**Visit note: bench drill for small workshops**

The customer sells to joiners, repair shops and schools. He wants a benchtop drill press for metal, wood and plastics, 5,000 a year. It sits in the lower middle of the market, so cost weighs heavily.

**Work**
- Drills up to 16 mm. Users own Morse 2 tooling (DIN 228), which must fit the spindle.
- Drill the middle of a 220 mm wide board, 50 mm deep in one stroke.
- Work 350 mm tall must stand under the chuck.
- The table carries 15 kg, changes height, swings aside and tilts 40° each way. It must not drop when unlocked. Vices bolt down with M12 bolts 124 mm apart.
- A set depth repeats within 0.5 mm and is changed in seconds.

**Loads**
- 900 N of drill thrust, for at most 120 N at the hand.
- Spindle speeds from 300 rpm or less to 2,200 rpm or more. If they come in steps, none is over 1.8 times the one below.
- At least 10 N m at the slowest speed, in cuts under a minute, about an hour a day.
- Under full thrust the drill stays square to the work within 0.25 mm in 100 mm. Side play at the chuck stays under 0.2 mm, even at full stroke.

**Place**
- Bench space 650 mm deep and 400 mm wide, under a shelf 1,050 mm up. Nothing may touch the shelf, open covers included. It may be bolted down.
- Two people carry it: 40 kg at most.
- Ordinary 230 V socket; chips and dust.

**Safety**
- The chuck is guarded.
- No restart by itself after a power cut.
- The motor is dead when the drive is uncovered, and no finger reaches the drive while it runs.

**Maker**
An ironworks with foundry, machine shop and press shop. Nobody there brushes edges by hand, and only short parts fit the tumbler.

## Design

## What the brief loads

I design for 1,000 N of thrust and 20 kg on the table, which leaves a margin on both. Thrust pushes the head up and the table down, so the column between them bends. Slow, large drills set the drive; fast, small ones set the side play.

## Four choices that shape the machine

| Question | Taken | Rejected, at the brief's limits | Why it loses |
|---|---|---|---|
| Speeds | Two belts over a middle pulley | One belt | 1,400 to 300 rpm is 4.7:1. On a 40 mm motor step that needs a 187 mm spindle pulley; two stages need only 109 mm |
| | | Electronic control, ungeared | A 350 W, 1,400 rpm motor gives 2.4 N m, not 10 |
| Column | Tube 59.5 / 54 mm | Tube 48.3 x 3 mm | At 900 N, 110 mm of reach and 447 mm of free column it bends 0.23 mm in 100 mm, against 0.14 for the larger tube, and leaves almost nothing for head and base |
| Table lift | Worm, gear and rack | Gear cranked directly | 190 N of table and work on a 15 mm gear radius turns the crank back with 2.9 N m; the table runs down |
| Depth stop | Dial on the feed hub | Nuts on a threaded rod | 50 mm of M10 thread is 33 turns |

## Keeping the drill square

The spindle stands 125 mm from the column's face, 154.75 mm from its axis. At 1,000 N the moment is 155 N m. The tube's second moment is 198,000 mm⁴, so the stress is 155,000 × 29.75 / 198,000 = 23 MPa. With work on the base, 520 mm of column is free. The slope is 155,000 × 520 / (210,000 × 198,000) = 0.0019, or 0.19 mm in 100 mm.

The head rests on the column's end through a spring pin. Two M8 set screws hold it against the upward thrust: with friction of 0.15 at tip and bore, each must press with 1,000 / (4 × 0.15) = 1,700 N, which takes 2.7 N m.

## Feeding the quill without shake

The spindle runs in a 40 mm quill on a 6005 and a 6201 bearing. A 14-tooth pinion, module 1.5, drives a rack cut in the quill. Its pitch radius is 10.5 mm, so 60 mm of stroke takes 327°. Three handles let the user change grip on the way.

At 900 N the pinion needs 9.5 N m, and the return spring adds 1. The middle of a grip is 120 mm from the axis: (9.45 + 1) / 0.12 = 87 N, before friction. At 1,000 N the teeth see about 1,000 / (15 × 1.5 × 0.3) = 150 MPa, half the yield point of normalised C45, about 305 MPa.

Only 70 mm of quill stays guided at full stroke, and the chuck's nose is then 209 mm below the guide. With a play of c, the total shake is 2c(0.5 + 209/70) = 7c. A common 0.05 mm running fit would give 0.35 mm. I therefore hone the bore and grind the quill to 0.02 mm of play, which gives 0.14 mm. The fit, H6/g5, allows up to 0.036 mm, though, or 0.25 mm of shake, so each quill must be matched to its bore. A second land in the head's roof lengthens the guide to 130 mm when the quill is up.

## Twelve belt settings

Pitch diameters are 74, 59, 45, 36 on the motor, 40, 52, 64, 74 in the middle and 109, 100, 89, 77 on the spindle. The belts can't share a middle step, which leaves 4 × 3 = 12 settings:

- slowest: 1,400 × 36/74 × 40/109 = 250 rpm
- fastest: 1,400 × 74/40 × 74/77 = 2,490 rpm
- widest step: 583 to 946 rpm, 1.62 times

Two pairs nearly coincide (354 and 361, 490 and 512 rpm). At 90% efficiency the slowest setting gives 12 N m.

The spindle pulley sits on a splined sleeve with two 6004 bearings in the head, so belt pull never bends the spindle. At full stroke 18 to 20 mm of spline is still engaged. The motor slides on two rods to slacken or tighten both belts, and wing screws lock it. The small steps need cogged ZX belts.

## A table that can't run down

The worm's lead angle is atan(4.73 / (π × 19)) = 4.5°, below the friction angle of greased steel, about 5.7°. One crank turn lifts 4.73 mm. The rack's ends are trapped under conical lips, so it can travel round the column as the table swings. A split sleeve clamps the bracket; if the clamp is left slack, the thrust falls on worm and gear, and what their point contact bears has to be worked out.

The table tilts about an M12 bolt. 1,000 N at its side edge, 99 mm from that axis, turns it with 99 N m. To hold this by friction alone, at 0.15 on a mean radius of 21 mm, the bolt must clamp with 99 / (0.15 × 0.021) = 31,400 N, which takes about 0.2 × 0.012 × 31,400 = 75 N m at the spanner. A removable pin through table and bracket must therefore lock the table level; 21 mm below the bolt it would bear 99 / 0.021 = 4,700 N. Its fit, and how it is drawn and kept, have to be worked out. Until then the table needs the full 75 N m on its bolt, level or tilted.

## Guards and switching

A clear screen hinges on a ring round the quill nose and travels with the chuck. Its skirt lets down to 27 mm below the chuck's nose. A no-volt switch drops out on power loss. The belt lid presses a microswitch about 20 mm from its hinge; 1.8 mm of plunger is released within 5°, with the lid's free edge some 15 mm up. That switch also feeds the holding coil, so the start button can't override it.

The motor shaft enters the tray through a slot of 44 x 20 mm. The slot ends at most 34 mm from the shaft's axis and the end shield is flat to 47 mm, so the shield covers it by 13 mm or more wherever the motor stands. The gap between shield and tray is 8 mm, too low for a finger. An opening that lets the pulley through wherever the motor stands would be 79 + 24 = 103 mm long. It would end up to 63 mm from the shaft's axis, outside the shield's edge at 52 mm, and let a finger past to the rear belt. The motor pulley therefore has to come off before the tray.

## Materials and processes for 5,000 a year

| Pieces | Material | Process and what it asks |
|---|---|---|
| Base, column foot, head, bracket, table, feed hub | Cast iron | Sand casting, machined; drafted sides, rounded inside corners, stock on working faces |
| Idler arm | Ductile iron | Cast, faced, reamed |
| Column | Steel S235 | Drawn tube, sawn, ground |
| Quill, spindle, arbor, sleeve, worm, gear, pinion, rods, rack | Steel C45 | Turned, the rack milled; toothed, hardened or ground where needed. At 449 mm the rack is too long for the tumbler, so the cutter must break its edges |
| Pulleys | Aluminium A356 | Cast, turned |
| Crank, depth dial | Aluminium A380 | Die cast; drafted, with cored holes |
| Belt tray and lid | Steel DC01 | Drawn in one stroke: 4° walls, 20 mm corners. Their rims don't fit the tumbler and, left as trimmed, would cut a hand at a belt change; a further stroke, with a tool for each, coins the edges round |
| Hinges, catch, striker | Steel DC01 | Progressive die, spot welded |
| Guard holder and frame | ABS | Injection moulded |
| Switch and interlock boxes | ABS V0 | Injection moulded |
| Screen, skirt | PC | Die cut, bent hot |
| Feed grips | Bakelite | Pressed |

Motor, chuck, switches, belts, six sealed bearings, cord and fasteners are bought.

## Building it up

1. Press the column into its foot and bolt the foot to the base.
2. Build the bracket with worm, gear and rack, and lower it over the column. Add collar, crank and table.
3. On the bench, fit the head with sleeve, quill, pinion and return spring.
4. Tighten the motor plate on its rods while the head's bores hold them in line. Add motor, tray, wiring, pulleys, belts and lid.
5. Lower the head onto the column. Fit chuck, guard and handles.

## Check against the brief

The model that follows doesn't yet have the lid switch at the lid's free edge, or the pin that locks the table level. These two changes, the others named below and the test of the tilted table hold up its release. The rims of tray and lid are drawn square, as trimmed, before the press coins them round.

| Target | Verdict |
|---|---|
| 16 mm drills, Morse 2 | Met: 1 to 16 mm chuck, DIN 228 socket |
| Reach 110 mm, depth 50 mm | Met on the table, with the crank turned down: 118 mm to the bracket, which stands 4 mm above the table's top, and 60 mm |
| 350 mm under the chuck | Met: 423 mm to the base, table swung aside |
| Table 15 kg, no drop | Designed for 20 kg; self-locking to be tested |
| Swing, tilt 40°, M12 at 124 mm | Met: full circle, scale to 45°, 14 mm slots. A lock for the level table is **missed**; its hold by friction under thrust, level or tilted, is to be tested |
| Depth within 0.5 mm, set in seconds | To be tested; one mark per millimetre, 2.8 mm apart |
| 120 N at the hand | 87 N before friction; friction to be tested |
| 300 to 2,200 rpm, steps under 1.8 | Met: 250 to 2,490 rpm, 1.62 |
| 10 N m at the slowest speed | 12 N m from the motor; belt grip to be tested |
| Square within 0.25 in 100 mm | Column 0.19, or 0.17 at 900 N. Play adds 0.05 / 90 in the head and 0.02 / 70 in the quill, which makes 0.26: **missed**, before table and base bend. The head must clamp without play and the column be stiffer; whole frame to be tested |
| Side play 0.2 mm | Guide 0.14 with matched quills, otherwise up to 0.25 and **missed**; with bearings, to be tested |
| Space 650 x 400 mm, shelf 1,050 mm | Met with the table in front: about 550 mm with handles turning, 640 mm with the guard up, its skirt down and the motor slid back, 370 mm with the lid open, 951 mm high as it swings. Met too with the table swung right round to the rear, under the motor, while tall work stands on the base: the crank then reaches 193 mm to the other side, and 2 × 193 = 386 mm holds both positions. **Missed** as the table swings past the side: up to about 450 mm wide; I ask the customer whether he accepts that for the moment it takes |
| 40 kg | Met by estimate: 30 to 34 kg |
| 230 V socket | Met: 500 W input, 2.2 A from a 16 A socket |
| Chips and dust | Sealed bearings; to be tested |
| Chuck guarded | Met at the front and sides, once the skirt is let down; the back and the drill below the skirt stay bare, and the motor runs with the guard up. A switch at the guard's hinge has to be worked out, and the customer asked about the open back |
| No restart, dead when uncovered | Restart: met by the circuit. Uncovered: **missed** until the lid's free edge is about 15 mm up; until then the motor can run, and a finger can pass under the edge. The switch must move to the lid's free edge, where 1.8 mm of plunger is released about 2 mm up. The place of its box there, and a way for its cable past the belts, have to be worked out |
| No finger reaches the drive | Met with the lid shut: the end shield covers the tray's slot for the motor shaft wherever the motor stands. **Missed** with the lid lifted less than about 15 mm, as the row above says |
| Cost | Not costed; to be worked out for 5,000 a year before release |

Three weak spots stay open:

- 12 N m at 250 rpm is 0.31 kW, above the belt's estimated continuous 0.2 kW, so it suits short cuts only. The 36 mm step is small even for a cogged belt, and a belt tensioned by hand slips first at slow speeds. The front belt is worse off: it must pull 12 / 0.0545 = 220 N, where 0.2 kW on the 36 mm step is 76 N. Its maker must confirm that for one-minute cuts, or the small steps must grow.
- The depth dial holds by one finger-tight screw. If that is slack, full thrust turns the dial. A hand at 120 N brings 14 N m to the stop; whether the screw holds that has to be worked out, or the dial needs a stronger clamp.
- The table holds by friction alone, level or tilted, so heavy thrust near its side edge can turn it if the bolt is slacker than 75 N m. The pin must lock it level; tilted, its hold has to be tested.

design.py (build123d, millimetres) builds the pieces and their assembly, and ends with product, the parts list, where each made piece names the folder of its shop programs. Its other words: bodies: what moves as one, the first standing still; joins: how the copies of a body hold; joints: a tree, each at 0 in the pose drawn; stops: copies that meet at the end of a range; loops: pins that close a linkage; couples: gears, screws, belts and cables; followers: pushed along until they touch; springs: their two ends; order: each copy with the way it comes from, and how far; show: about six seconds of the product at work; stands: false if it is held, hung or bolted down; mounted: what a wall, door or bench holds; along: threaded on before the wire is fixed; carries: the load of its use; yearly: how many are made in a year; spec: the ratings, loads, sizes and flows of such a product; drives: what moves each axis; tools: tool points with their payload; harnesses: wires and cables with their ends, holds and runs, cut to length. Part 1 of 6:

FILE: design.py
"""Benchtop drill press: 12 speeds, Morse 2 spindle, 16 mm chuck, 350 W.

The origin lies on the bench under the column. The operator stands at -x, the feed handles are on the -y side.
"""
import math

from build123d import *


# ---- Fits and stock
PLAY = 0.05  # running fit, off the shaft
SLIP, SEAT_PLAY, SEAT_PUSH = 0.02, 0.01, 0.005  # locating fit; bearing rings that stand still slide (g6, H7) where they are shut in, and are pushed in (K7) where they aren't
PRESS, IRON_PRESS, SEAT_PRESS = 0.07, 0.025, 0.01  # interference of the column, of a pin in iron (H7/s6), and of a bearing ring or a seated taper
DRAFT, LEAST_DRAFT, MOULD_R, EDGE = 1, 0.6, 0.8, 0.5
SHUT_OFF = 4  # lean of the edges and steps along which a mould's cavity shuts on its core
SAND_DRAFT, POCKET_DRAFT, CAST_R, CAST_STOCK = 1.2, 2, 3, 2.5  # sand castings: draft outside and in pockets, inside corners, machining stock
LEAD_IN = 1
PITCH = {3: 0.5, 4: 0.7, 5: 0.8, 6: 1, 8: 1.25, 10: 1.5, 12: 1.75}
TAP_DRILL = {3: 2.5, 4: 3.3, 5: 4.2, 6: 5, 8: 6.8, 10: 8.5, 12: 10.2}
CENTRE_D = 3  # 60 degree centre holes
RELIEF = {8: (6.3, 2.5), 10: (8, 2.5), 12: (9.8, 3), 18: (15.8, 3)}  # diameter, width
CLEAR = {2.9: 3.2, 4: 4.5, 5: 5.5, 6: 6.6, 8: 9, 10: 10.5, 12: 12.5}
HEXAGON = {4: (7, 2.8, 3.2), 5: (8, 3.5, 4.7), 8: (13, 5.3, 6.8), 10: (16, 6.4, 8.4), 12: (18, 7.5, 10.8)}  # across flats, head, nut
PAN_HEAD = {2.9: (5.5, 2.4), 4: (8, 3.1), 5: (9.5, 3.7), 6: (12, 4.6)}
WASHER = {4: (4.3, 9, 0.8), 6: (6.4, 12, 1.6), 8: (8.4, 16, 1.6)}
NYLON_COLLAR = {4: (6.6, 5), 5: (7.5, 6.2)}  # of a lock nut: diameter, whole height
LOCK_WASHER = {4: (4.1, 7.6, 0.9), 6: (6.1, 11.8, 1.6), 8: (8.1, 14.8, 2), 10: (10.2, 18.1, 2.2), 12: (12.2, 21.1, 2.5)}  # DIN 127 B
WELD_NUT, FLANGE_NUT, FLANGE_TEETH = (7, 3.5), (10, 0.8, 4.6), 20  # M4: across flats and height (DIN 928); flange, its edge and height
B6005, B6004, B6201 = (25, 47, 12), (20, 42, 12), (12, 32, 10)  # ISO 15: bore, outside, width
SEAL_INSET, SEAL_T, BALL_CAGE_T = 0.3, 1, 1.6  # inside the bearings
CLIP_12 = dict(groove=11.5, slot=1.1, t=1, lug=3.3, b=1.8, hole=1.7, gap=3.3)  # DIN 471
CLIP_15 = dict(groove=14.3, slot=1.1, t=1, lug=3.6, b=2.2, hole=1.7, gap=3.6)  # DIN 471
CLIP_32 = dict(groove=33.7, slot=1.3, t=1.2, lug=5.4, b=3.2, hole=2.5, gap=6.6)  # DIN 472
CLIP_42 = dict(groove=44.5, slot=1.85, t=1.75, lug=5.9, b=4.1, hole=2.5, gap=7.1)  # DIN 472
CLIP_LAND = 2.4  # from a circlip's groove to the end of its shaft
MODULE, PRESSURE_ANGLE, BACKLASH = 1.5, 20, 0.12

# ---- Main sizes
COLUMN_D, COLUMN_L = 59.5, 656
COLUMN_CORE_D = 55.5  # as cast in head and bracket
COLUMN_BORE = 54  # ground from tube 60 x 3
THROAT, STROKE = 125, 60
SPINDLE_X = -(THROAT + COLUMN_D / 2)
NOSE_Z, HEAD_Z, BRACKET_Z, COLLAR_Z, SEAM_Z = 578, 610, 284, 528, 775
MOTOR_X, MOTOR_Z = 128, 582
SLOT_W, SLOT_Y = 14, 62  # for M12 clamping bolts, in base and table

# ---- Base and column
BASE_X, BASE_Y, BASE_R = (-260, 85), (-107.5, 107.5), 20
BASE_ARCH, BASE_DECK, BASE_RIM, BASE_H = 6, 37, 40, 45
BASE_WALL, BASE_SLOPE, BASE_STEP, BASE_BEAD = 4.5, 8, 2.5, 7
BASE_FOOT, BASE_FOOT_H = (52, 42), 16
PAD_X, PAD_Y, PAD_NOTCH_R, PAD_T = (-231, -49), (-86, 86), 72, 6
BASE_SLOT_X, KEYHOLE_D = (-203, -104), 22
BENCH_HOLE, BENCH_HOLE_D = (-61, 70), 11
BENCH_BOSS = (18, 28)  # bore and outside of the hollow bosses that stand on the bench round its bolts
BASE_RIB_X, BASE_RIB_Y, BASE_RIB_Z, RIB_T = -86, (-17, 17), 20, 4
BASE_WELL_D, BASE_BOSS_D, BASE_BOSS_Z = 66, 16, 28
FOOT_D, FOOT_FLANGE, FOOT_RING_D, FOOT_RING_H, FOOT_HUB_D, FOOT_H = 116, 7, 77, 11, 70, 45
FOOT_BOLT_R, FOOT_BOLT_ANGLES = 47.5, (45, 135, 225, 315)
LIP_R, LIP_ANGLE = 34.2, 30  # conical lips in foot and collar trap the rack
COLLAR_D, COLLAR_H, COLLAR_SCREW_Z, COLLAR_SCREW_ANGLE, COLLAR_EDGE_R = 79, 18, 12, 90, 1

# ---- Table bracket, from its underside on the column axis
BRACKET_D, BRACKET_H, BRACKET_SLIT = 72, 70, 3
LUG_X, LUG_Z, LUG_D, LUG_Y = 45, 43, 26, 18
TILT_Z, TILT_FACE, TILT_BOSS_D, TILT_BOSS_L, TILT_NECK_D = 35, -50, 60, 10, 52  # the scale on the boss lies below the table's face
RACK_W, RACK_T, RACK_LAND = 15, 8.5, 0.25
RACK_BACK = COLUMN_D / 2 + 0.1
RACK_TEETH = (-43, 30)  # gaps below and above the gear
WORM_D, WORM_Z, LIFT_TEETH, LIFT_HELIX, LIFT_GEAR_W = 19, 49, 20, 4.5, 14
LIFT_PITCH = math.pi * MODULE / math.cos(math.radians(LIFT_HELIX))
LIFT_R = LIFT_TEETH * LIFT_PITCH / (2 * math.pi)
LIFT_Y, LIFT_Z = -(RACK_BACK + RACK_T - MODULE + LIFT_R), WORM_Z - WORM_D / 2 - LIFT_R
GEARCASE_W, GEARCASE_Y, GEARCASE_ROOT, RACK_COVER_Y, WORM_BOSS_D, WORM_BOSS_Y = 32, -75, 35, -45, 30, -86
GEAR_POCKET_W, GEAR_CHEEK_GAP, WORM_ROOM_D, WORM_SEAT_D = 19, RACK_W + 0.6, 24.5, 23
WORM_FLAT_L, WORM_CHAMFER = 17, 2
WORM_TRIM, WORM_TRIM_DEPTH, WORM_TRIM_D = 120, 1.7, 11.113  # the thread's thin end at the shoulder is cut away: degrees, depth, cutter
WORM_SHOULDER, WORM_L, WORM_SHAFT_D, WORM_SHAFT_L, WORM_FLAT = -63, 23, 14, 43, 6
AXLE_D, LIFT_HUB_D, LIFT_HUB_W = 10, 20, RACK_W + 0.4
HANDLE_END_R = 2
CRANK_R, CRANK_ANGLE, CRANK_HUB_D, CRANK_EYE_D, CRANK_L, CRANK_T, CRANK_SCREW = 78, -65, 26, 18, 35, 9, 10  # the hub keeps the arm 8 clear of the table at any tilt
CRANK_BOSS_D, CRANK_WALL, CRANK_GATE, CRANK_PAD = 23.5, 3, (4, 2), (12, 14)  # pad of the set screw: width, reach
HANDLE_D, HANDLE_ROOT_D, HANDLE_L = 18, 15, 70
HANDLE_PIN_D, HANDLE_PIN_L, HANDLE_PIN_THREAD, HANDLE_PIN_HEAD, HANDLE_PIN_SLOT = 10, 60, 8, (13, 4), (1.6, 2)
HANDLE_PIN_TIP = CRANK_T + WASHER[HANDLE_PIN_THREAD][2]
LOCK_D, LOCK_SCREW_L, LOCK_THREAD_L = 8, 34, 20
LOCK_COLLAR_D, LOCK_COLLAR, LOCK_BLADE, LOCK_BLADE_T, LOCK_NOSE_R, LOCK_PIN = 13, 2.5, (5, 26), 4, 4.5, 20.5
LEVER_D, LEVER_L, LEVER_FORK, LEVER_NOSE_R, LEVER_PIN_D, LEVER_PLAY = 12, 54, (-7, 6), 2, 3, 0.2
LEVER_GRIP, LEVER_GRIP_D, LEVER_GRIP_L = 16, 14, 46
LEVER_STEM_D, LEVER_KNURL, LEVER_GRIP_BORE = 9, (20, 32), 8.5  # the knurl, from the stem's end
SCALE_T, SCALE_PIN_ANGLE, SCALE_ANGLE, TILT_RANGE = 0.61, 54, 61, 45
TILT_TICK, TILT_TICK_L = 2.5, (4.5, 2.5, 3.5, 2.5)  # engraved single degrees would run together
SCALE_PIN_D, SCALE_PIN_DEPTH, SCALE_HOLE_D = 2.5, 7, 2.8
TICK_W, TICK_DEPTH = 0.3, 0.3

# ---- Table, from the middle of its pivot face
TABLE_X, TABLE_Y, TABLE_TOP, TABLE_EDGE = (-202, -9), (-99, 99), 31, 22
TABLE_T, TABLE_WALL, TABLE_TONGUE_W, TABLE_BOSS_D, TABLE_BOSS_L, TABLE_HOLE_D = 6, 4.5, 92, 60, 16, 16
TABLE_SLOT_L, INDEX_MARK = 114, (6, 0.8)
TABLE_RIB_Y, TABLE_RIB_Z, BOLT_SEAT = 22, (15, -8), (37, 13, 7.2)  # seat: width, height above the bolt, corner

# ---- Head, from the underside of its column boss
HEAD_FRONT, HEAD_CREASE, HEAD_REAR, HEAD_Y, HEAD_REAR_Y = -182, (-46, -38), 38, 34, 38
HEAD_NOSE, HEAD_BELLY, HEAD_TOP, HEAD_WALL, HEAD_BOSS_D = 7, 24, 129, 4.5, 73
HEAD_SCREW_Z, COLUMN_PIN = (13, 82), (6, 14)  # the head sits on the column's end by a spring pin: diameter, length
BARREL_D, BARREL_TOP, QUILL_CORE_D, SEAT_FLOOR = 53, 90, 35, 142  # the quill runs in the barrel and in a second land in the roof, under the seat of the sleeve's bearings
HEAD_CROWN, PAD_SEAT_D, ARM_SEAT_D, TRAY_THREAD, BOX_THREAD, STOP_PIN_DEPTH = 2.3, 17, 26, 13, 9, 8.5
TURRET_TOP, SLEEVE_Z, SLEEVE_SPACER, SLEEVE_SHOULDER_D = 181, 145, 6, 26
OUTER_SPACER = (37, 41.7)  # bore and outside; it takes the lower outer ring into the head, past the balls
FEED_Z, FEED_BOSS_D, FEED_BOSS_Y, SPRING_BOSS_D, SPRING_BOSS_Y = 38, 58, -46, 54, 40
GUIDE_Z, GUIDE_BOSS_D, GUIDE_BOSS_Y, GUIDE_TIP_D, GUIDE_SCREW_L = 15, 22, 37, 5.5, 30
ROD_Y, ROD_Z, ROD_D, ROD_BOSS_X, ROD_BOSS_Y, ROD_BOSS_H, ROD_LOCK_X = 52, 47, 15, (-2, 30.5), 69, 30, 20
ROD_STEP = (6, 65)  # x and y at which a rod's boss rises to the pad of its wing screw
TRAY_SCREWS = [(x, side * y) for x, y in ((-104, 23), (27, 28)) for side in (-1, 1)]
PIVOT, PIVOT_D, PIVOT_L, PIVOT_FLOAT = (-52, 18), 15, 36, 1  # of the idler arm; its circlip stands off the cast face
POINTER_R, POINTER_W, POINTER_END_R, POINTER_BEND_R, POINTER_TAPER, POINTER_TIP = 40, 10, 4.5, 2.6, 7, 1.6
EARTH_SCREWS, EARTH_RING_T = ((22, 66), (-22, 66), (-22, 79)), 0.8  # one each for supply, motor and belt tray

# ---- Spindle and quill, from the spindle nose
MT2_D, MT2_TAPER, MT2_L, MT2_TANG_END, MT2_TANG_T, MT2_OUT = 17.78, 0.04995, 59, 75, 6.3, 5  # Morse 2, DIN 228
MT2_TANG_D, MT2_TANG_R, ARBOR_NECK_D = 13.5, 3.048, 15
B16_D, B16_TAPER, B16_L, B16_OUT = 15.733, 0.04995, 24, 4  # DIN 238
NOSE_D, NOSE_L, SPINDLE_L, SOCKET_L = 30, 12, 237, 67
SPLINE_D, SPLINE_W, SPLINE_START = 11.8, 6.4, 153  # the flutes end 4 below the drive sleeve, so that the buffer ring alone stops the quill
DRIFT_Z, DRIFT_W = (58, 85), 6.6
QUILL_Z, QUILL_D, QUILL_NOSE_D, QUILL_SHOULDER, QUILL_TOP, QUILL_BORE = 11, 40, 54, 36, 170, 25
QUILL_PLAY = 0.02  # ground to the honed bore, H6/g5; 70 of its length stay guided at full stroke
UPPER_BEARING_Z, QUILL_TAIL_BORE = 140, 33  # above this bearing the quill goes on as a tube round the tail of the drive sleeve
QUILL_FLAT, QUILL_TEETH, QUILL_GROOVE_R, QUILL_RECESS = 18.5, (-2, 15), 17.5, (41, 2)
NOSE_GROOVE = (3, 0.8)  # width and depth; takes the bead of the guard's holder
BUFFER = (40, 3)
SLEEVE_TAIL, SLEEVE_SEAT, SLEEVE_FLATS, SLEEVE_FLAT_Z, SLEEVE_SPLINE_L, SLEEVE_BORE = 20, 50, 18.2, 32, 34, 12.5
PULLEY_NUT = (24, 10, 18, 1.5)  # across flats, height, left-hand thread, pitch

# ---- Keyless chuck, as depths below its back
CHUCK_Z, CHUCK_D, CHUCK_L, CHUCK_RING, CHUCK_SEAM, CHUCK_NOSE_D, CHUCK_RANGE = -13, 46, 97, 17, 63, 33, (1, 16)
CHUCK_FLUTES, CHUCK_FLUTE_D, SPANNER_HOLE_D, SPANNER_HOLE_Z = 30, 1.6, 6, 80
CHUCK_CORE_D, CHUCK_SOCKET_L, CHUCK_STEM_D, CHUCK_STEM_END, CHUCK_THREAD = 28, 25.5, 20, 54, (12, 2)  # left-hand thread, pitch
CHUCK_FLANGE_D, CHUCK_FLANGE, CHUCK_BALL_D, CHUCK_BALLS = 36, (31, 35), 3.5, 20
HOOD_THREAD_D, HOOD_TOP, HOOD_BORE, HOOD_MOUTH = 42, 48, 39, 19.2
PUSHER_D, PUSHER_SLOT, PUSHER_END = 25, (56.5, 59.5), 62  # the head of the chuck's screw
JAW_ANGLES, JAW_SLOPE, JAW_W, JAW_NECK, JAW_LAND, JAW_TIP, JAW_BACK_R = (30, 150, 270), 20, 5, 2.5, 1.5, 95, 9
JAW_TRAVEL = (CHUCK_RANGE[1] - CHUCK_RANGE[0]) / 2 / math.tan(math.radians(JAW_SLOPE))

# ---- Feed, along the pinion shaft from the machine's middle plane toward the handles
FEED_TEETH, FEED_SHIFT, PINION_W = 14, 0.3, 24
FEED_R = MODULE * FEED_TEETH / 2
FEED_X = SPINDLE_X + QUILL_FLAT - MODULE + FEED_R + FEED_SHIFT * MODULE
FEED_TURN = math.degrees(STROKE / FEED_R)
PINION_NECK_D, PINION_NECK_L, TAIL_NUT, HUB_PIN_D = 17, 14, (12, 1.5), 5
JOURNAL_D, TAIL_D, HUB_SEAT_D, HUB_SEAT_L, TAIL_END = 25, 14, 16, 24, -74
HUB_GAP, HUB_D, HUB_L, HUB_NECK_D, HUB_NECK_L, HUB_PIN = 0.2, 52, 55, 40, 20, 7
HUB_DOME_R, HUB_EDGE_R = 70, 3
HUB_TRACK_D, HUB_TRACK_W = 39, 6  # sunk, so that the marks of the dial screw's cup point stay clear of the dial
HANDLE_ANGLES, HANDLE_CONE, HANDLE_ROOT = (0, 120, 240), 25, 28
FEED_ROD_D = 10  # cold-drawn bar
FEED_ROD_START, FEED_ROD_L, FEED_ROD_THREAD, GRIP_THREAD = 12, 106, 15, 25  # threads in hub and grip
ROD_SPOT_D, ROD_MOUTH = 13, 25.5  # spot faces in the hub, square to the rods: diameter, and place along the rod
GRIP_BEADS = [(7, 0), (9, 5), (7.5, 10), (11, 16.5), (9, 23), (13.5, 32), (10.5, 41), (16, 50), (12.5, 59), (18.5, 70), (17, 78)]  # necks and crests in turn
GRIP_NECK_R, GRIP_CAP_D, GRIP_CAP_L = 2.5, 31, 7
GRIP_CAP_STUB_D = 2  # the sprue, clipped level with the skirt, stands free in the grip's hollow
DIAL_D, DIAL_SCREW, DIAL_SCREW_ANGLE, DIAL_BAND, DIAL_EDGE_R = 58, 14, -28, 9, 1.5
DIAL_KNOB, DIAL_KNOB_TURN = (6, 14, 38, 12), 65  # thread, its length, span and height of the wings
DIAL_RELIEF = (39.5, 0.6)  # a second bore and its offset from the screw: the hub wedges between two lands, 65 degrees to each side
STOP_R, STOP_PIN_D, STOP_LUG_W, STOP_DEPTH, DIAL_POCKET = 23.5, 4, 5, 4, 12
STOP_ANGLE = math.degrees(math.asin((STOP_PIN_D + STOP_LUG_W) / 2 / STOP_R))
CAP_D, CAP_L, CAP_T, CAP_R, CAP_HOLE_D, CAP_NOTCH, CAP_NOTCHES = 52, 20, 1.21, 3, 12.2, (6, 3), (-90, 0, 90)
CAP_LUG_W = 5  # the head's lug stays as cast and painted, so the notches are wider; the spring holds one flank against it
STRIP_T, STRIP_SLOT, STRIP_W, STRIP_Z, STRIP_BEND_R, TONGUE_END, HOOK_L = 0.7, 0.75, 12, 3.5, 3.6, -5, 2
COIL_R, COIL_STEP, COIL_HALVES, SPRING_PRELOAD = 11, 0.65, 17, 390  # the cap is wound on by a good turn: 0.56 N m at rest, 1 N m at full stroke
COIL_OUTER = COIL_R + (COIL_HALVES - 1) * COIL_STEP
COIL_START = math.degrees(math.asin(STRIP_BEND_R / (COIL_R - STRIP_BEND_R)))
CAP_SLOT, CAP_SLOT_H = (-4.7, -3.15), 15.8  # takes the spring's hook

# ---- Belt drive, from the pulleys' undersides
PULLEY_Z, PULLEY_H, GROOVE_Z = 757, 52, (7.5, 20, 32.5, 45)
SPINDLE_STEPS, IDLER_STEPS, MOTOR_STEPS = (109, 100, 89, 77), (40, 52, 64, 74), (74, 59, 45, 36)  # pitch diameters
BELT_W, BELT_H, BELT_PITCH, GROOVE_DEPTH = 10, 6, 2.5, 8  # section Z, ISO 4184
COG_PITCH, COG_NOTCH = 6, (2.4, 2.4)  # raw-edge belts ZX, notched inside to bend round the small steps: width and depth
GROOVE_ANGLES, SMALL_STEP_D = (34, 38), 80  # up to this pitch diameter and above it, ISO 4183
PULLEY_RECESS_D, PULLEY_HUB_D, IDLER_RECESS, IDLER_HOLE_D = 53, 26, 11, 20
IDLER_PRESS = 0.025  # N7, on its tight side: the outer rings turn under the belts' pull, and stay tight in the warm aluminium
FRONT_STEP, REAR_STEP = 1, 0
IDLER_THROW, IDLER_ANGLE, IDLER_ARM_Z, IDLER_PIN_D, IDLER_SEAT = 34, -48, (6, 16), 16, 16
IDLER_X = PIVOT[0] + IDLER_THROW * math.cos(math.radians(IDLER_ANGLE))
IDLER_Y = PIVOT[1] + IDLER_THROW * math.sin(math.radians(IDLER_ANGLE))
IDLER_EYES, IDLER_BOSS_D = (28.5, 27.5), 24.4
IDLER_SWING = (-25, 20)  # from slack, to shift the front belt, to tight with a worn one
MOTOR_RPM, MOTOR_WATTS = 1400, 350
SPEED_RATIO, SLOWEST_RATIO = (MOTOR_STEPS[rear] / IDLER_STEPS[rear] * IDLER_STEPS[front] / SPINDLE_STEPS[front] for front, rear in ((FRONT_STEP, REAR_STEP), (0, -1)))

# ---- Motor, from the lower end of its finned case
MOTOR_L, MOTOR_CORE_D, MOTOR_FIN_D = 126, 116, 134
STATOR_D, STATOR_BORE, STATOR_L, STATOR_SLOTS, STATOR_SLOT_R, STATOR_SLOT_W, WINDING_HEAD, AIR_GAP = 110, 67, 55, 24, (37, 44), 5, 20, 0.3
B6202 = (15, 35, 11)  # ISO 15
CAGE_BARS, CAGE_BAR_D, CAGE_R, CAGE_RING = 30, 3.5, 29.5, (40, 64, 8)  # end rings: bore, outside, height
FAN_D, FAN_BLADES, FAN_T = 104, 9, 2
MOTOR_FIN_ANGLES = [side * (35 + 10 * k) for k in range(10) for side in (-1, 1)]
MOTOR_SOLE, MOTOR_FOOT_T, MOTOR_FOOT_Y, MOTOR_BOLT_Y, MOTOR_BOLT_Z = -73.5, 5, (42, 76), 60, (18, 108)
SHIELD_D, SHIELD_H, TIE_R, TIE_ANGLES, TIE_LUG, TIE_L = 106, 26, 61, (60, 180, 300), (11, 6), 145  # lug: width, height
COWL_D, COWL_L, COWL_T, COWL_SCREW_ANGLES, COWL_SCREW_Z = 138, 68, 1, (0, 120, 240), 5
MOTOR_SHAFT_D, MOTOR_SHAFT_L, KEY, KEY_Z = 14, 40, (5, 25, 3, 2.3), 20  # DIN 6885: width, length, depth in shaft and hub
TERMINAL_X, TERMINAL_Y, TERMINAL_Z, GLAND_X = (60, 74, 97), (-42, 42), (36, 128), 75
TERMINAL_WALL, TERMINAL_BOSS_D, TERMINAL_SCREW_INSET, TERMINAL_SCREW_L = 2, 9, 6, 30
TERMINAL_FIXING_Z = (60, 110)  # the screws that hold the box on the case
TERMINALS_AT, TERMINAL_WAYS, TERMINAL_PITCH, TERMINAL_L, TERMINAL_TUBE = (16, 90), 4, 8, 16, (3, 5)  # the strip's middle; a tube's bore and outside
CAPACITOR_D, CAPACITOR_Z, LEAD_HOLE, LEAD_HOLE_D, MOTOR_EARTH, MOTOR_EARTH_D = 30, (47, 107), (16, 117), 10, (18, 45), 11
PLATE_T, PLATE_Y, PLATE_Z, PLATE_CORNER, PLATE_R, PLATE_SLOT = 3.04, 80, 66, 13, 5, 24  # y and z are half sizes
CHANNEL_W, CHANNEL_H, CHANNEL_SLOPE, CHANNEL_R = 26, 12, 50, 3  # pressed across the plate; it carries the rods and holds their nuts
PLATE_WINDOW = (81, 54, 5)  # lets the channel pass the head's back: width, height, corner
PLATE_X = MOTOR_X + MOTOR_SOLE - PLATE_T
ROD_X = PLATE_X - CHANNEL_H
ROD_STUD_D, ROD_STUD_L, ROD_PLAY = 10, 14.6, 0.15
ROD_L, ROD_FLAT, MOTOR_SLIDE = 52, 6.5, (-8, 16)  # new belts are tight between 0 and 8

# ---- Belt cover, from the seam between tray and lid
COVER_X, COVER_Y, COVER_R, COVER_T, COVER_SLOPE, COVER_FLANGE = (-257, 208), (-81.5, 81.5), 20, 0.91, 4, 5.5
TRAY_DEPTH, LID_DEPTH, CROWN_H, CROWN_INSET, CROWN_SLOPE, PUNCH_R, DIE_R = 33, 56, 7, (28, 18), 52, 5, 3.7
TRAY_FLOOR = SEAM_Z - TRAY_DEPTH + COVER_T
TRAY_SPACER, TRAY_PAD = (6.4, 9, SEAM_Z - TRAY_DEPTH - HEAD_Z - HEAD_TOP), (9.4, 16, 3.5)  # the rubber pads are squeezed down to steel spacers
TRAY_EARTH = (-212, -58)
TRAY_MOTOR_HOLE = (4, 44, 20)  # offset from the motor's axis, length, width; it passes the shaft with its key, and the end shield covers it
HINGE_X, HINGE_Y, HINGE_L, HINGE_T, HINGE_PIN_D, KNUCKLE_L, LID_OPEN = (-154.5, 105.5), 88.6, 40, 1.21, 3, 20, 100
HINGE_NOTCH = (42, 84)  # width, and the y that it reaches
HINGE_FOOT, HINGE_BEND_R, HINGE_GAP, KNUCKLE_PLAY, KNUCKLE_CURL, LID_STOP_X, LID_STOP_Y, TAB_R = 18, 1.8, 3.1, 0.2, 290, (23, 53), 9, 2
CATCH_X, CATCH_Z, CATCH_W, CATCH_T, CATCH_FOOT, CATCH_BEND_R, CATCH_JOGGLE, CATCH_GAP = -22, 17, 21, 1.21, 22, 1.8, 50, 8.5
FORK_L, FORK_SLOT, FORK_EYE, FORK_TIP_R = 30, 8.6, 11, 4
CATCH_COLLAR, CATCH_NECK_D, CATCH_NECK_Z, CATCH_KNOB_D, CATCH_NUT_L, CATCH_KNOB_R = (10.7, 2.5), 8, 8, 22, 15, 3
CATCH_SCREW, CATCH_TURNS, CATCH_THREAD, CATCH_PILOT_D, CATCH_WALL = (4, 16), 6, 9, 2.8, 2.2
CATCH_TRAVEL = CATCH_TURNS * PITCH[CATCH_SCREW[0]]
STRIKER_W, STRIKER_L, STRIKER_FOOT = 22, 24, 18
GROMMET_AT, GROMMET = (-226, -16), (20, 13, 25, 2)  # hole, bore, flange, its thickness
CORD_GRIPS, CORD_GRIP_HOLE = ((-14, 50), (2, 58)), (12, 10.8)  # of mains cord and motor cable; diameter and flats
CORD_GRIP_BORE, CORD_GRIP_HEAD, CORD_GRIP_L, CORD_GRIP_BARB = 6, (15, 13.2, 6.4), 16, 0.5  # head: diameter, flats, height
CLIPS = ((-220, 60, 35), (SPINDLE_X, 70, 0), (-94, 67, 0))  # x, y and the heading of the cables
CLIP_D, CLIP_T, CLIP_W, CLIP_REACH, CLIP_HOLE_D = 13, 1.4, 12, 14.5, 5.3
MICRO_AT, MICRO_BODY, MICRO_HOLES = (72, 63, 776), (27.8, 15.9, 10.3), ((-11.1, 5.15), (11.1, -5.15))
MICRO_PLUNGER, MICRO_FREE, MICRO_PRESSED, MICRO_COMMON, MICRO_OPEN = 6.3, 10.75, 1.8, -9, -1.5  # V3 switch with two tabs
INTERLOCK_X, INTERLOCK_Y, INTERLOCK_H, INTERLOCK_WALL, INTERLOCK_ENTRY = (13, 94), (55.5, MICRO_AT[1] + MICRO_BODY[2]), 41, 2, 5
INTERLOCK_ENTRY_D, INTERLOCK_GAP = 6, 0.2  # the cable's notch, and the least gap beside the switch
INTERLOCK_SCREWS, INTERLOCK_FOOT_W, INTERLOCK_FOOT_T = ((38, 48.5), (72, 48.5)), 14, 2.4
INTERLOCK_COVER_T, INTERLOCK_POST, INTERLOCK_PILOT_D = 1.5, (50, -24), 2.4  # the post takes the cover's third screw; from the switch's middle

# ---- Switch box, from the head's front face at the height of the head's origin
BOX_SIDE = [(5, 7.3), (-12, 8), (-34, 30), (-34.5, 41), (-57, 63), (-57, 124.5), (5, 125.6)]
BOX_WALL, BOX_EDGE_R = 2.5, 4
BOX_NECK, GROMMET_SQUEEZE = (13.6, 17.6), 0.5  # bore and outside of the neck on the roof, which seals against the tray's grommet
BOX_WELL_D, BOX_WELL_WALL, BOX_SCREWS = 10.6, 1.5, ((-15, 53), (15, 53))
SWITCH_AT, SWITCH_BEZEL, SWITCH_BODY, BUTTON, BUTTON_Z, BUTTON_TRAVEL = (8, 95), (42, 48, 11.5), (28, 36, 26), (19, 14, 7), 8.5, 3
BEZEL_FACE, BEZEL_CORNER, BEZEL_SLOPE, SHROUD_GAP, BUTTON_FLOOR = 6, 7, 8, 3, 1  # Stop stands proud of the bezel's face; round Start the bezel rises to a shroud

# ---- Chuck guard, from the underside of its holder on the spindle axis
GUARD_Z, HOLDER_D, HOLDER_H, HOLDER_EAR, HOLDER_SLIT, HOLDER_SCREW_X = 602, 74, 12, (59, 4), 1.1, 53  # the ears meet before they yield
HOLDER_RIB, HOLDER_POCKETS, HOLDER_LAND, HOLDER_LEAD, HOLDER_GRIP, HOLDER_BEAD = 1.4, 5, 8, 12, 0.06, 0.7
GUARD_HINGE, GUARD_CHEEK_Y, GUARD_KNUCKLE_R, GUARD_OPEN = (-49.5, -5), (15.6, 18.2), 8, 120  # the open guard stays below the buttons
GUARD_HOOD_R, GUARD_STOP_T, GUARD_STOP_Y = 5.9, 2.4, (-13.8, -4.6, 4.6, 13.8)  # ribs under the hinge meet the edge of the hood over it
GUARD_PIVOT_D, GUARD_PIVOT_L, GUARD_PIVOT_SWELL, GUARD_BEARING_D = 4, 40, 0.08, 4.1
GUARD_PEGS, GUARD_PEG_D, GUARD_PEG_HEAD, GUARD_SPRING_Y = ((-47, 8), (-31, -12)), 4, 5.5, 33
PEG_RIB_T, PEG_RIB_Y, PEG_WEB_X = 2.4, 25, -30  # a rib and a web brace each of the holder's pegs
GUARD_SPRING_D, GUARD_WIRE, GUARD_COILS, GUARD_SPRING_FREE = 7.5, 1, 13, 24.5  # two springs pass over centre and hold the guard down, with 17 N each, or up
FRAME_R, FRAME_H, FRAME_LEG, FRAME_LIP, FRAME_T, FRAME_LUG_Y = 42, 26, 33, 6, 3, 15.45
SCREEN_R, SCREEN_T, SCREEN_LEG, SCREEN_CORNER_R, SCREEN_Z, SKIRT_Z = 39, 2, 32, 3, (-88, -4), (-91, -4)
SCREEN_SCREW_ANGLE, SCREEN_SCREW_Z = 105, -14
SKIRT_SCREW_X, SKIRT_SCREW_Z, SKIRT_TRAVEL, SKIRT_SLOT_W = 8, -80, 70, 4.3  # let down, the skirt ends 27 below the chuck's nose
SKIRT_R, SKIRT_NOTCH_W = SCREEN_R - 2 * SCREEN_T, 10  # it slides inside the screen, up into the frame, and is notched for the screen's nuts

# ---- Mains plug CEE 7/7, from the face that meets the socket; it hangs behind the motor
PLUG_AT, PLUG_D, PLUG_NOSE, PLUG_BODY, PLUG_L, PLUG_PIN, PLUG_CHANNEL, CORD_D = (100, 107, 545), 39.5, (36.8, 17.5), 38, 62, (4.8, 19, 19), (9, 15.2), 6.3
MOTOR_CABLE_D = 6.4

CUT = Mode.SUBTRACT
SIDES = INSIDE, OUTSIDE = (-1, 1)
UP, DOWN, FRONT, REAR, NEAR, FAR = (0, 0, 1), (0, 0, -1), (-1, 0, 0), (1, 0, 0), (0, -1, 0), (0, 1, 0)


# ======== Sketches and features that many pieces share

def tan(angle):
    return math.tan(math.radians(angle))


def polar(r, angle):
    return r * math.cos(math.radians(angle)), r * math.sin(math.radians(angle))


def inset(span, by):
    return span[0] + by, span[1] - by


def about(middle, size):
    return middle - size / 2, middle + size / 2


def facing(origin, way, x_dir=None):
    """A place whose z points that way."""
    return Location(Plane(origin, x_dir=x_dir or (REAR if abs(way[0]) < 1e-9 else UP), z_dir=way))


def outline(points, plane=Plane.XY):
    """A closed outline; a third number rounds that corner."""
    with BuildSketch(plane) as sketch:
        Polygon(*[p[:2] for p in points], align=None)
        for u, v, r in (p for p in points if len(p) == 3):
            fillet(sketch.vertices().sort_by_distance((u, v, 0))[0], r)
    return sketch.sketch


def rounded(us, vs, r, plane=Plane.XY):
    with BuildSketch(plane) as sketch:
        with Locations((sum(us) / 2, sum(vs) / 2)):
            RectangleRounded(us[1] - us[0], vs[1] - vs[0], r)
    return sketch.sketch


def slot(a, b, width, plane=Plane.XY):
    with BuildSketch(plane) as sketch:
        SlotCenterPoint(((a[0] + b[0]) / 2, (a[1] + b[1]) / 2), b, width)
    return sketch.sketch


def arc_slot(radii, start, sweep, plane=Plane.XY):
    with BuildSketch(plane) as sketch:
        with BuildLine(mode=Mode.PRIVATE) as path:
            CenterArc((0, 0), sum(radii) / 2, start, sweep)
        SlotArc(path.wire(), radii[1] - radii[0])
    return sketch.sketch


def link(d0, d1, length, plane=Plane.XY):
    """Two circles, at the origin and along x, with their tangents."""
    angle = math.degrees(math.acos((d0 - d1) / 2 / length))
    (x0, y0), (x1, y1) = polar(d0 / 2, angle), polar(d1 / 2, angle)
    with BuildSketch(plane) as sketch:
        with BuildLine():
            Line((x0, -y0), (length + x1, -y1))
            ThreePointArc((length + x1, -y1), (length + d1 / 2, 0), (length + x1, y1))
            Line((length + x1, y1), (x0, y0))
            ThreePointArc((x0, y0), (-d0 / 2, 0), (x0, -y0))
        make_face()
    return sketch.sketch


def flatted(d, flats, plane=Plane.XY):
    """A circle with two flats that lie along x."""
    with BuildSketch(plane) as sketch:
        Circle(d / 2)
        Rectangle(2 * d, flats, mode=Mode.INTERSECT)
    return sketch.sketch


def horseshoe(r, leg, z):
    """A half circle toward -x with straight sides to x = leg."""
    with BuildSketch(Plane.XY.offset(z)) as sketch:
        with BuildLine():
            ThreePointArc((0, r), (-r, 0), (0, -r))
            Polyline((0, -r), (leg, -r), (leg, r), (0, r))
        make_face()
    return sketch.sketch


def bent_strip(start, heading, t, run):
    """A section in (y, z). The run lists its flats (length) and bends (angle, inside radius); the metal lies left of the heading."""
    with BuildSketch(Plane.YZ) as sketch:
        with BuildLine():
            ends = []
            for left in (0, t):
                first = Vector(start) + polar(left, heading + 90)
                edge = PolarLine(first, run[0], heading)
                for step in run[1:]:
                    if isinstance(step, tuple):
                        edge = JernArc(edge @ 1, edge % 1, step[1] + (t - left if step[0] > 0 else left), step[0])
                    else:
                        edge = Line(edge @ 1, edge @ 1 + (edge % 1) * step)
                ends.append((first, edge @ 1))
            for pair in zip(*ends):
                Line(*pair)
        make_face()
    return sketch.sketch


def gear(teeth, r, shift=0.0, plane=Plane.XY):
    """Involute teeth on the pitch radius r, one of them on +x."""
    base, tip, root = r * math.cos(math.radians(PRESSURE_ANGLE)), r + (1 + shift) * MODULE, r - (1.25 - shift) * MODULE

    def involute(radius):
        angle = math.acos(min(base / radius, 1))
        return math.tan(angle) - angle

    def half(radius):
        thick = math.pi * r / teeth + 2 * shift * MODULE * tan(PRESSURE_ANGLE) - BACKLASH
        return math.degrees(thick / (2 * r) + involute(r) - involute(radius))

    radii = [base + (tip - base) * (k / 4) ** 1.5 for k in range(5)]
    with BuildSketch(plane) as sketch:
        with BuildLine():
            for at in (360 * k / teeth for k in range(teeth)):
                for side in SIDES:
                    Line(polar(root, at + side * half(base)), polar(base, at + side * half(base)))
                    Spline(*[polar(radius, at + side * half(radius)) for radius in radii])
                ThreePointArc(polar(tip, at - half(tip)), polar(tip, at), polar(tip, at + half(tip)))
                ThreePointArc(polar(root, at + half(base)), polar(root, at + 180 / teeth), polar(root, at + 360 / teeth - half(base)))
        make_face()
    return sketch.sketch


def rack_gaps(line, places, plane):
    """Tooth gaps that open toward +u, with their pitch line at u = line and their middles at v = places."""
    half = math.pi * MODULE / 4 + BACKLASH / 2
    root, top = -1.25 * MODULE, 1.1 * MODULE
    with BuildSketch(plane) as sketch:
        with Locations(*[(line, v) for v in places]):
            Polygon(*[(u, side * (half + u * tan(PRESSURE_ANGLE))) for u, side in ((root, -1), (top, -1), (top, 1), (root, 1))], align=None)
    return sketch.sketch


def turned(points, mode=Mode.ADD):
    """Revolves (radius, z) about z."""
    revolve(outline(points, Plane.XZ), Axis.Z, mode=mode)


def barrel(d, start, end, mode=Mode.ADD):
    way = Vector(end) - Vector(start)
    with Locations(Plane(start, z_dir=way)):
        Cylinder(d / 2, way.length, align=(Align.CENTER, Align.CENTER, Align.MIN), mode=mode)


def post(d, zs, at=(0, 0), mode=Mode.ADD):
    barrel(d, (*at, zs[0]), (*at, zs[1]), mode)


def block(xs, ys, zs, mode=Mode.ADD):
    with Locations((sum(xs) / 2, sum(ys) / 2, sum(zs) / 2)):
        Box(*(abs(b - a) for a, b in (xs, ys, zs)), mode=mode)


def hexagon(flats, zs, mode=Mode.ADD):
    extrude(outline([polar(flats / math.sqrt(3), 60 * k) for k in range(6)], Plane.XY.offset(zs[0])), zs[1] - zs[0], mode=mode)


def hexagon_head(flats, height):
    corner, edge = flats / math.sqrt(3) + 0.01, 0.06 * flats
    hexagon(flats, (0, height))
    turned([(0, 0), (flats / 2 - 0.01, 0), (corner, edge), (corner, height - edge), (flats / 2 - 0.01, height), (0, height)], Mode.INTERSECT)


def pin(d, zs, edge=EDGE):
    turned([(0, zs[0]), (d / 2 - edge, zs[0]), (d / 2, zs[0] + edge), (d / 2, zs[1] - edge), (d / 2 - edge, zs[1]), (0, zs[1])])


def drafted(sketch, height, angle, r=0, mode=Mode.ADD):
    """A boss or pocket that narrows away from its sketch, with its far edge rounded."""
    way = sketch.face().normal_at() * math.copysign(1, height)
    neutral = Plane(sketch.face().center(), z_dir=way)
    with BuildPart(mode=Mode.PRIVATE) as form:
        extrude(sketch, height)
        draft(form.faces().filter_by(neutral, reverse=True), neutral, angle)
        if r:
            fillet(form.faces().sort_by(Axis(neutral.origin, way))[-1].edges(), r)
    add(form.part, mode=mode)


def parted(sketch, half, r=0, mode=Mode.ADD, angle=SAND_DRAFT):
    """A form that is drawn from its mould to both sides of its sketch."""
    with BuildPart(mode=Mode.PRIVATE) as form:
        for side in SIDES:
            drafted(sketch, side * half, angle, r)
    add(form.part, mode=mode)


def cast_ends(builder, zs, r):
    """Trims a form to two faces that fall away from the parting on y = 0, and rounds their edges."""
    reach, fall = 500, 50 * tan(SAND_DRAFT)
    extrude(outline([(-50, zs[0] + fall), (50, zs[0] - fall), (50, zs[1] + fall), (-50, zs[1] - fall)], Plane.YZ), reach, both=True, mode=Mode.INTERSECT)
    blend(builder, r)
    split(bisect_by=Plane.XZ)
    mirror(about=Plane.XZ)


def sunk(points, mouth, way):
    """Cuts a round form (radius, depth) from a mouth."""
    with BuildPart(mode=Mode.PRIVATE) as hole:
        turned(points)
    add(facing(mouth, way) * hole.part, mode=CUT)


def lead_in(d, mouth, way):
    sunk([(0, -1), (d / 2 + LEAD_IN + 1, -1), (d / 2 - 1, LEAD_IN + 1), (0, LEAD_IN + 1)], mouth, way)


def disc(d, at=(0, 0), plane=Plane.XY):
    with BuildSketch(plane) as sketch:
        with Locations(at):
            Circle(d / 2)
    return sketch.sketch


def in_order(edges):
    return ShapeList(sorted(edges, key=lambda edge: [round(v, 3) for v in edge @ 0.5]))


def corners(builder, kind):
    """The sharp edges of one kind: OUTSIDE or INSIDE corners."""
    found, faces = [], {}
    for face in builder.faces():
        for edge in face.edges():
            faces.setdefault(edge, []).append(face)
    for edge, pair in faces.items():
        first, second = (face.normal_at(edge @ 0.5) for face in (pair[0], pair[-1]))
        if kind * first.cross(second).dot(edge % 0.5) > 0.25:
            found.append(edge)
    return in_order(found)


def blend(builder, r=CAST_R):
    """Rounds the corner where the last feature meets the rest."""
    fillet(in_order(builder.edges(Select.NEW)), r)


def drilled(d, mouth, way, depth):
    """A blind hole that ends in the drill's point."""
    sunk([(0, 0), (d / 2, 0), (d / 2, depth), (0, depth + d / 2 * tan(31))], mouth, way)


def tapped(d, mouth, way, depth):
    """A blind thread, with its core hole two pitches deeper."""
    barrel(d, mouth, Vector(mouth) + Vector(way) * depth, CUT)
    drilled(TAP_DRILL[d], mouth, way, depth + 2 * PITCH[d])


def centre_hole(z, way):
    turned([(0, z), (CENTRE_D / 2, z), (0, z + way * CENTRE_D / 2 / tan(30))], CUT)


def relief(d, z):
    """The groove in which a thread runs out under the shoulder at z."""
    floor, width = RELIEF[d]
    turned([(floor / 2, z - width), (d / 2, z - width), (d / 2, z), (floor / 2, z)], CUT)


# ======== Base and column

def base_wall(by, z):
    """The outline of the base's wall at its lower edge, drawn in."""
    return rounded(inset(BASE_X, BASE_STEP + by), inset(BASE_Y, BASE_STEP + by), BASE_R - BASE_STEP - by, Plane.XY.offset(z))


BENCH_HOLES = [(BENCH_HOLE[0], side * BENCH_HOLE[1]) for side in SIDES]


def bench_bosses(sole, top, mode=Mode.ADD):
    for place in BENCH_HOLES:
        drafted(disc(BENCH_BOSS[1] - 2 * sole * tan(POCKET_DRAFT), place, Plane.XY.offset(-sole)), sole + top, -POCKET_DRAFT, mode=mode)


def base_outside(stock=0, sole=0):
    """As cast, parted along the arch between its feet; the stock lies on the work pad and the seat of the column foot, the sole's under feet and bosses."""
    bead, top = BASE_STEP + (BASE_DECK - BASE_ARCH) * tan(BASE_SLOPE) + BASE_BEAD + 1, BASE_H + stock
    arch, deck, floor = (Plane.XY.offset(z) for z in (BASE_ARCH, BASE_DECK, BASE_DECK - 1))
    with BuildPart() as base:
        drafted(rounded(BASE_X, BASE_Y, BASE_R, arch), BASE_FOOT_H - BASE_ARCH, BASE_SLOPE, 1.5)  # corner feet
        drafted(rounded(BASE_X, BASE_Y, BASE_R, arch), -BASE_ARCH - sole, SAND_DRAFT)
        for xs, ys in ((inset(BASE_X, BASE_FOOT[0]), inset(BASE_Y, -BASE_R)), (inset(BASE_X, -BASE_R), inset(BASE_Y, BASE_FOOT[1]))):
            drafted(rounded(xs, ys, 5, arch), BASE_FOOT_H, -BASE_SLOPE, mode=CUT)
            drafted(rounded(xs, ys, 5, arch), -BASE_ARCH - sole, -BASE_SLOPE, mode=CUT)
        drafted(base_wall(0, BASE_ARCH), BASE_RIM - BASE_ARCH, BASE_SLOPE, CAST_R)
        extrude(rounded(inset(BASE_X, bead), inset(BASE_Y, bead), 7, deck), BASE_RIM - BASE_DECK, taper=-25, mode=CUT)
        with BuildSketch(deck, mode=Mode.PRIVATE) as pad:
            add(rounded(PAD_X, PAD_Y, 5))
            Circle(PAD_NOTCH_R, mode=CUT)
            fillet([v for v in pad.vertices() if abs(math.hypot(v.X, v.Y) - PAD_NOTCH_R) < 0.01], 5)
        drafted(pad.sketch, top - BASE_DECK, 3)
        drafted(disc(FOOT_D + 3, plane=deck), top - BASE_DECK, 3)
        fillet(base.faces().filter_by(Plane.XY).filter_by_position(Axis.Z, *about(BASE_DECK, 0.1)).edges(), CAST_R)
        for side in SIDES:
            drafted(slot(*[(x, side * SLOT_Y) for x in BASE_SLOT_X], SLOT_W, floor), BASE_H, -POCKET_DRAFT, mode=CUT)
            drafted(disc(KEYHOLE_D, (BASE_SLOT_X[0], side * SLOT_Y), floor), BASE_H, -POCKET_DRAFT, mode=CUT)
        bench_bosses(sole, BASE_FOOT_H)
    return base.part


def base_core(sole=0):
    """The hollow underside, with ribs and the bosses of the foot's bolts and the bench's."""
    ceiling, roof = Plane.XY.offset(BASE_DECK - BASE_WALL), BASE_H - PAD_T - BASE_DECK + BASE_WALL
    with BuildPart() as room:
        drafted(base_wall(BASE_WALL - (BASE_ARCH + sole) * tan(BASE_SLOPE), -sole), BASE_DECK - BASE_WALL + sole, BASE_SLOPE)
        drafted(rounded((PAD_X[0] + 5, BASE_RIB_X - 7), inset(PAD_Y, 5), 5, ceiling), roof, BASE_SLOPE)
        drafted(disc(BASE_WELL_D, plane=ceiling), roof, BASE_SLOPE)
        for xs, ys in (*[(BASE_X, about(y, RIB_T)) for y in BASE_RIB_Y], (about(BASE_RIB_X, RIB_T), BASE_Y)):
            drafted(rounded(xs, ys, 1, Plane.XY.offset(BASE_RIB_Z)), BASE_H - BASE_RIB_Z, -POCKET_DRAFT, mode=CUT)
        for angle in FOOT_BOLT_ANGLES:
            drafted(disc(BASE_BOSS_D, polar(FOOT_BOLT_R, angle), ceiling), BASE_BOSS_Z - BASE_DECK + BASE_WALL, POCKET_DRAFT, mode=CUT)
        bench_bosses(sole, BASE_H, CUT)
        fillet(corners(room, OUTSIDE).filter_by_position(Axis.Z, BASE_ARCH, BASE_H), CAST_R)
        for place in BENCH_HOLES:
            drafted(disc(BENCH_BOSS[0] + 2 * sole * tan(POCKET_DRAFT), place, Plane.XY.offset(-sole)), BASE_DECK - BASE_WALL + sole, POCKET_DRAFT, CAST_R)
    return room.part


def make_base():
    with BuildPart() as base:
        add(base_outside())
        add(base_core(), mode=CUT)
        for angle in FOOT_BOLT_ANGLES:
            post(8, (0, BASE_H), polar(FOOT_BOLT_R, angle), CUT)
        for place in BENCH_HOLES:
            post(BENCH_HOLE_D, (0, BASE_H), place, CUT)
    return base.part


LIP_DEPTH = (LIP_R - COLUMN_D / 2) / tan(LIP_ANGLE)


def foot_outside():
    return [(FOOT_D / 2, 0), (FOOT_D / 2 - 0.5, FOOT_FLANGE, 2), (FOOT_RING_D / 2, FOOT_FLANGE, 1.5), (FOOT_RING_D / 2 - 0.2, FOOT_RING_H, 1.5),
            (FOOT_HUB_D / 2 + 0.7, FOOT_RING_H, 1), (FOOT_HUB_D / 2, FOOT_H)]


def make_column_foot():
    bore = (COLUMN_D - PRESS) / 2
    with BuildPart() as foot:
        turned([(bore, 0), *foot_outside(), (LIP_R, FOOT_H), (bore, FOOT_H - LIP_DEPTH)])
        for angle in FOOT_BOLT_ANGLES:
            post(CLEAR[8], (0, FOOT_FLANGE), polar(FOOT_BOLT_R, angle), CUT)
    return foot.part


def make_column():
    with BuildPart() as column:
        pin(COLUMN_D, (0, COLUMN_L))
        post(COLUMN_BORE, (0, COLUMN_L), mode=CUT)
    return column.part


def make_rack_collar():
    bore, r = (COLUMN_D + PLAY) / 2, COLLAR_D / 2
    with BuildPart() as collar:
        turned([(LIP_R, 0), (r, 0, COLLAR_EDGE_R), (r, COLLAR_H, COLLAR_EDGE_R), (bore, COLLAR_H), (bore, LIP_DEPTH)])
        barrel(6, (0, 0, COLLAR_SCREW_Z), (*polar(r, COLLAR_SCREW_ANGLE), COLLAR_SCREW_Z), CUT)
    return collar.part


RACK_TUCK = (LIP_R - math.hypot(RACK_W / 2, RACK_BACK + RACK_LAND)) / tan(LIP_ANGLE)  # how far its ends go under the lips
RACK_Z = BASE_H + FOOT_H - RACK_TUCK
RACK_L = round(COLLAR_Z + RACK_TUCK - RACK_Z - 0.2, 1)

def make_rack():
    """Its back lies on x = 0 and its teeth point to +x, slanted to suit the gear."""
    bevel = (RACK_T - RACK_LAND) / tan(LIP_ANGLE)
    mesh = BRACKET_Z + LIFT_Z - RACK_Z
    with BuildPart() as rack:
        extrude(outline([(0, 0), (RACK_LAND, 0), (RACK_T, bevel), (RACK_T, RACK_L - bevel), (RACK_LAND, RACK_L), (0, RACK_L)], Plane.XZ), RACK_W / 2, both=True)
        gaps = rack_gaps(RACK_T - MODULE, [mesh + k * LIFT_PITCH - RACK_W * tan(LIFT_HELIX) for k in range(*RACK_TEETH)], Plane.XZ.offset(RACK_W))
        extrude(gaps, 2 * RACK_W, dir=Vector(0, 1, tan(LIFT_HELIX)).normalized(), mode=CUT)
    return rack.part


# ======== Table and its lift

def bracket_outside():
    """As cast, parted through the column and the tilt axis."""
    r = BRACKET_D / 2
    with BuildPart() as bracket:
        post(BRACKET_D, (-5, BRACKET_H + 5))
        cast_ends(bracket, (0, BRACKET_H), 2)
        barrel(TILT_NECK_D, (0, 0, TILT_Z), (TILT_FACE + 1, 0, TILT_Z))
        blend(bracket)
        parted(slot((10, LUG_Z), (LUG_X, LUG_Z), LUG_D, Plane.XZ), LUG_Y, 2)
        blend(bracket)
        with BuildPart():
            back, rim, neck = TILT_FACE + TILT_BOSS_L, TILT_Z + TILT_BOSS_D / 2, TILT_Z + TILT_NECK_D / 2
            revolve(outline([(2 * TILT_FACE, TILT_Z), (2 * TILT_FACE, rim), (back, rim), (back + 0.5, neck, CAST_R + 1), (back + 10, neck - 1), (back + 10, TILT_Z)], Plane.XZ), Axis((0, 0, TILT_Z), REAR))
            parted(rounded((TILT_FACE - CAST_STOCK, 0), (0, BRACKET_H), 2, Plane.XZ), r, mode=Mode.INTERSECT)
        with BuildPart():
            half, boss, end = GEARCASE_ROOT / 2, WORM_BOSS_D / 2, WORM_BOSS_Y - CAST_STOCK
            proud = GEARCASE_Y - end
            drafted(outline([(-half, 2, 4), (half, 2, 4), (half, WORM_Z + half, half - 0.5), (-half, WORM_Z + half, half - 0.5)], Plane.XZ), -end, SAND_DRAFT)
            sunk([(boss - proud * tan(SAND_DRAFT), 0), (boss, proud, CAST_R), (BRACKET_H, proud), (BRACKET_H, 0)], (0, end, WORM_Z), FAR)
            drafted(rounded(about(0, GEARCASE_ROOT), (WORM_Z / 2, BRACKET_H), 4, Plane.XZ), -RACK_COVER_Y, SAND_DRAFT, 2)
        fillet(corners(bracket, INSIDE).filter_by_position(Axis.X, -GEARCASE_W, GEARCASE_W).filter_by_position(Axis.Y, -r - 1, 0), CAST_R)
    return bracket.part


def bracket_core(prints=0):
    """Column bore, rack channel, and the rooms of gear and worm; the two cheeks of the gear carry stock for milling."""
    wall, shoulder, cheek = LIFT_Y - LIFT_R - MODULE - 1.5, WORM_SHOULDER + 2, LIFT_HUB_D / 2
    channel, low, high = -RACK_BACK - RACK_T - 1.5, -prints, BRACKET_H + prints
    with BuildPart() as core:
        extrude(outline([(0, low), (wall, low), (wall, LIFT_Z + cheek + 3, 4), (shoulder, LIFT_Z + cheek + 7, 4), (shoulder, WORM_Z), (channel, WORM_Z), (channel, high), (0, high)], Plane.YZ),
                GEAR_POCKET_W / 2, both=True)
        fillet(core.edges().filter_by(Axis.Z).filter_by_position(Axis.Y, wall - 1, -1), 2)
        for side in SIDES:
            extrude(rounded((LIFT_Y - cheek, 5), (low - 5, LIFT_Z + cheek), CAST_R, Plane.YZ.offset(side * (GEAR_CHEEK_GAP / 2 - 1.5))), side * GEAR_POCKET_W, mode=CUT)
            fillet(core.edges(Select.NEW).filter_by_position(Axis.X, *about(side * GEAR_POCKET_W / 2, 0.1)), CAST_R)
        drafted(disc(WORM_ROOM_D + 1.2, (0, WORM_Z), Plane.XZ), -shoulder, LEAST_DRAFT, 2)
        post(COLUMN_CORE_D, (low, high))
    return core.part


GEAR_CHEEK_TOP = LIFT_Z + LIFT_HUB_D / 2 + CAST_R
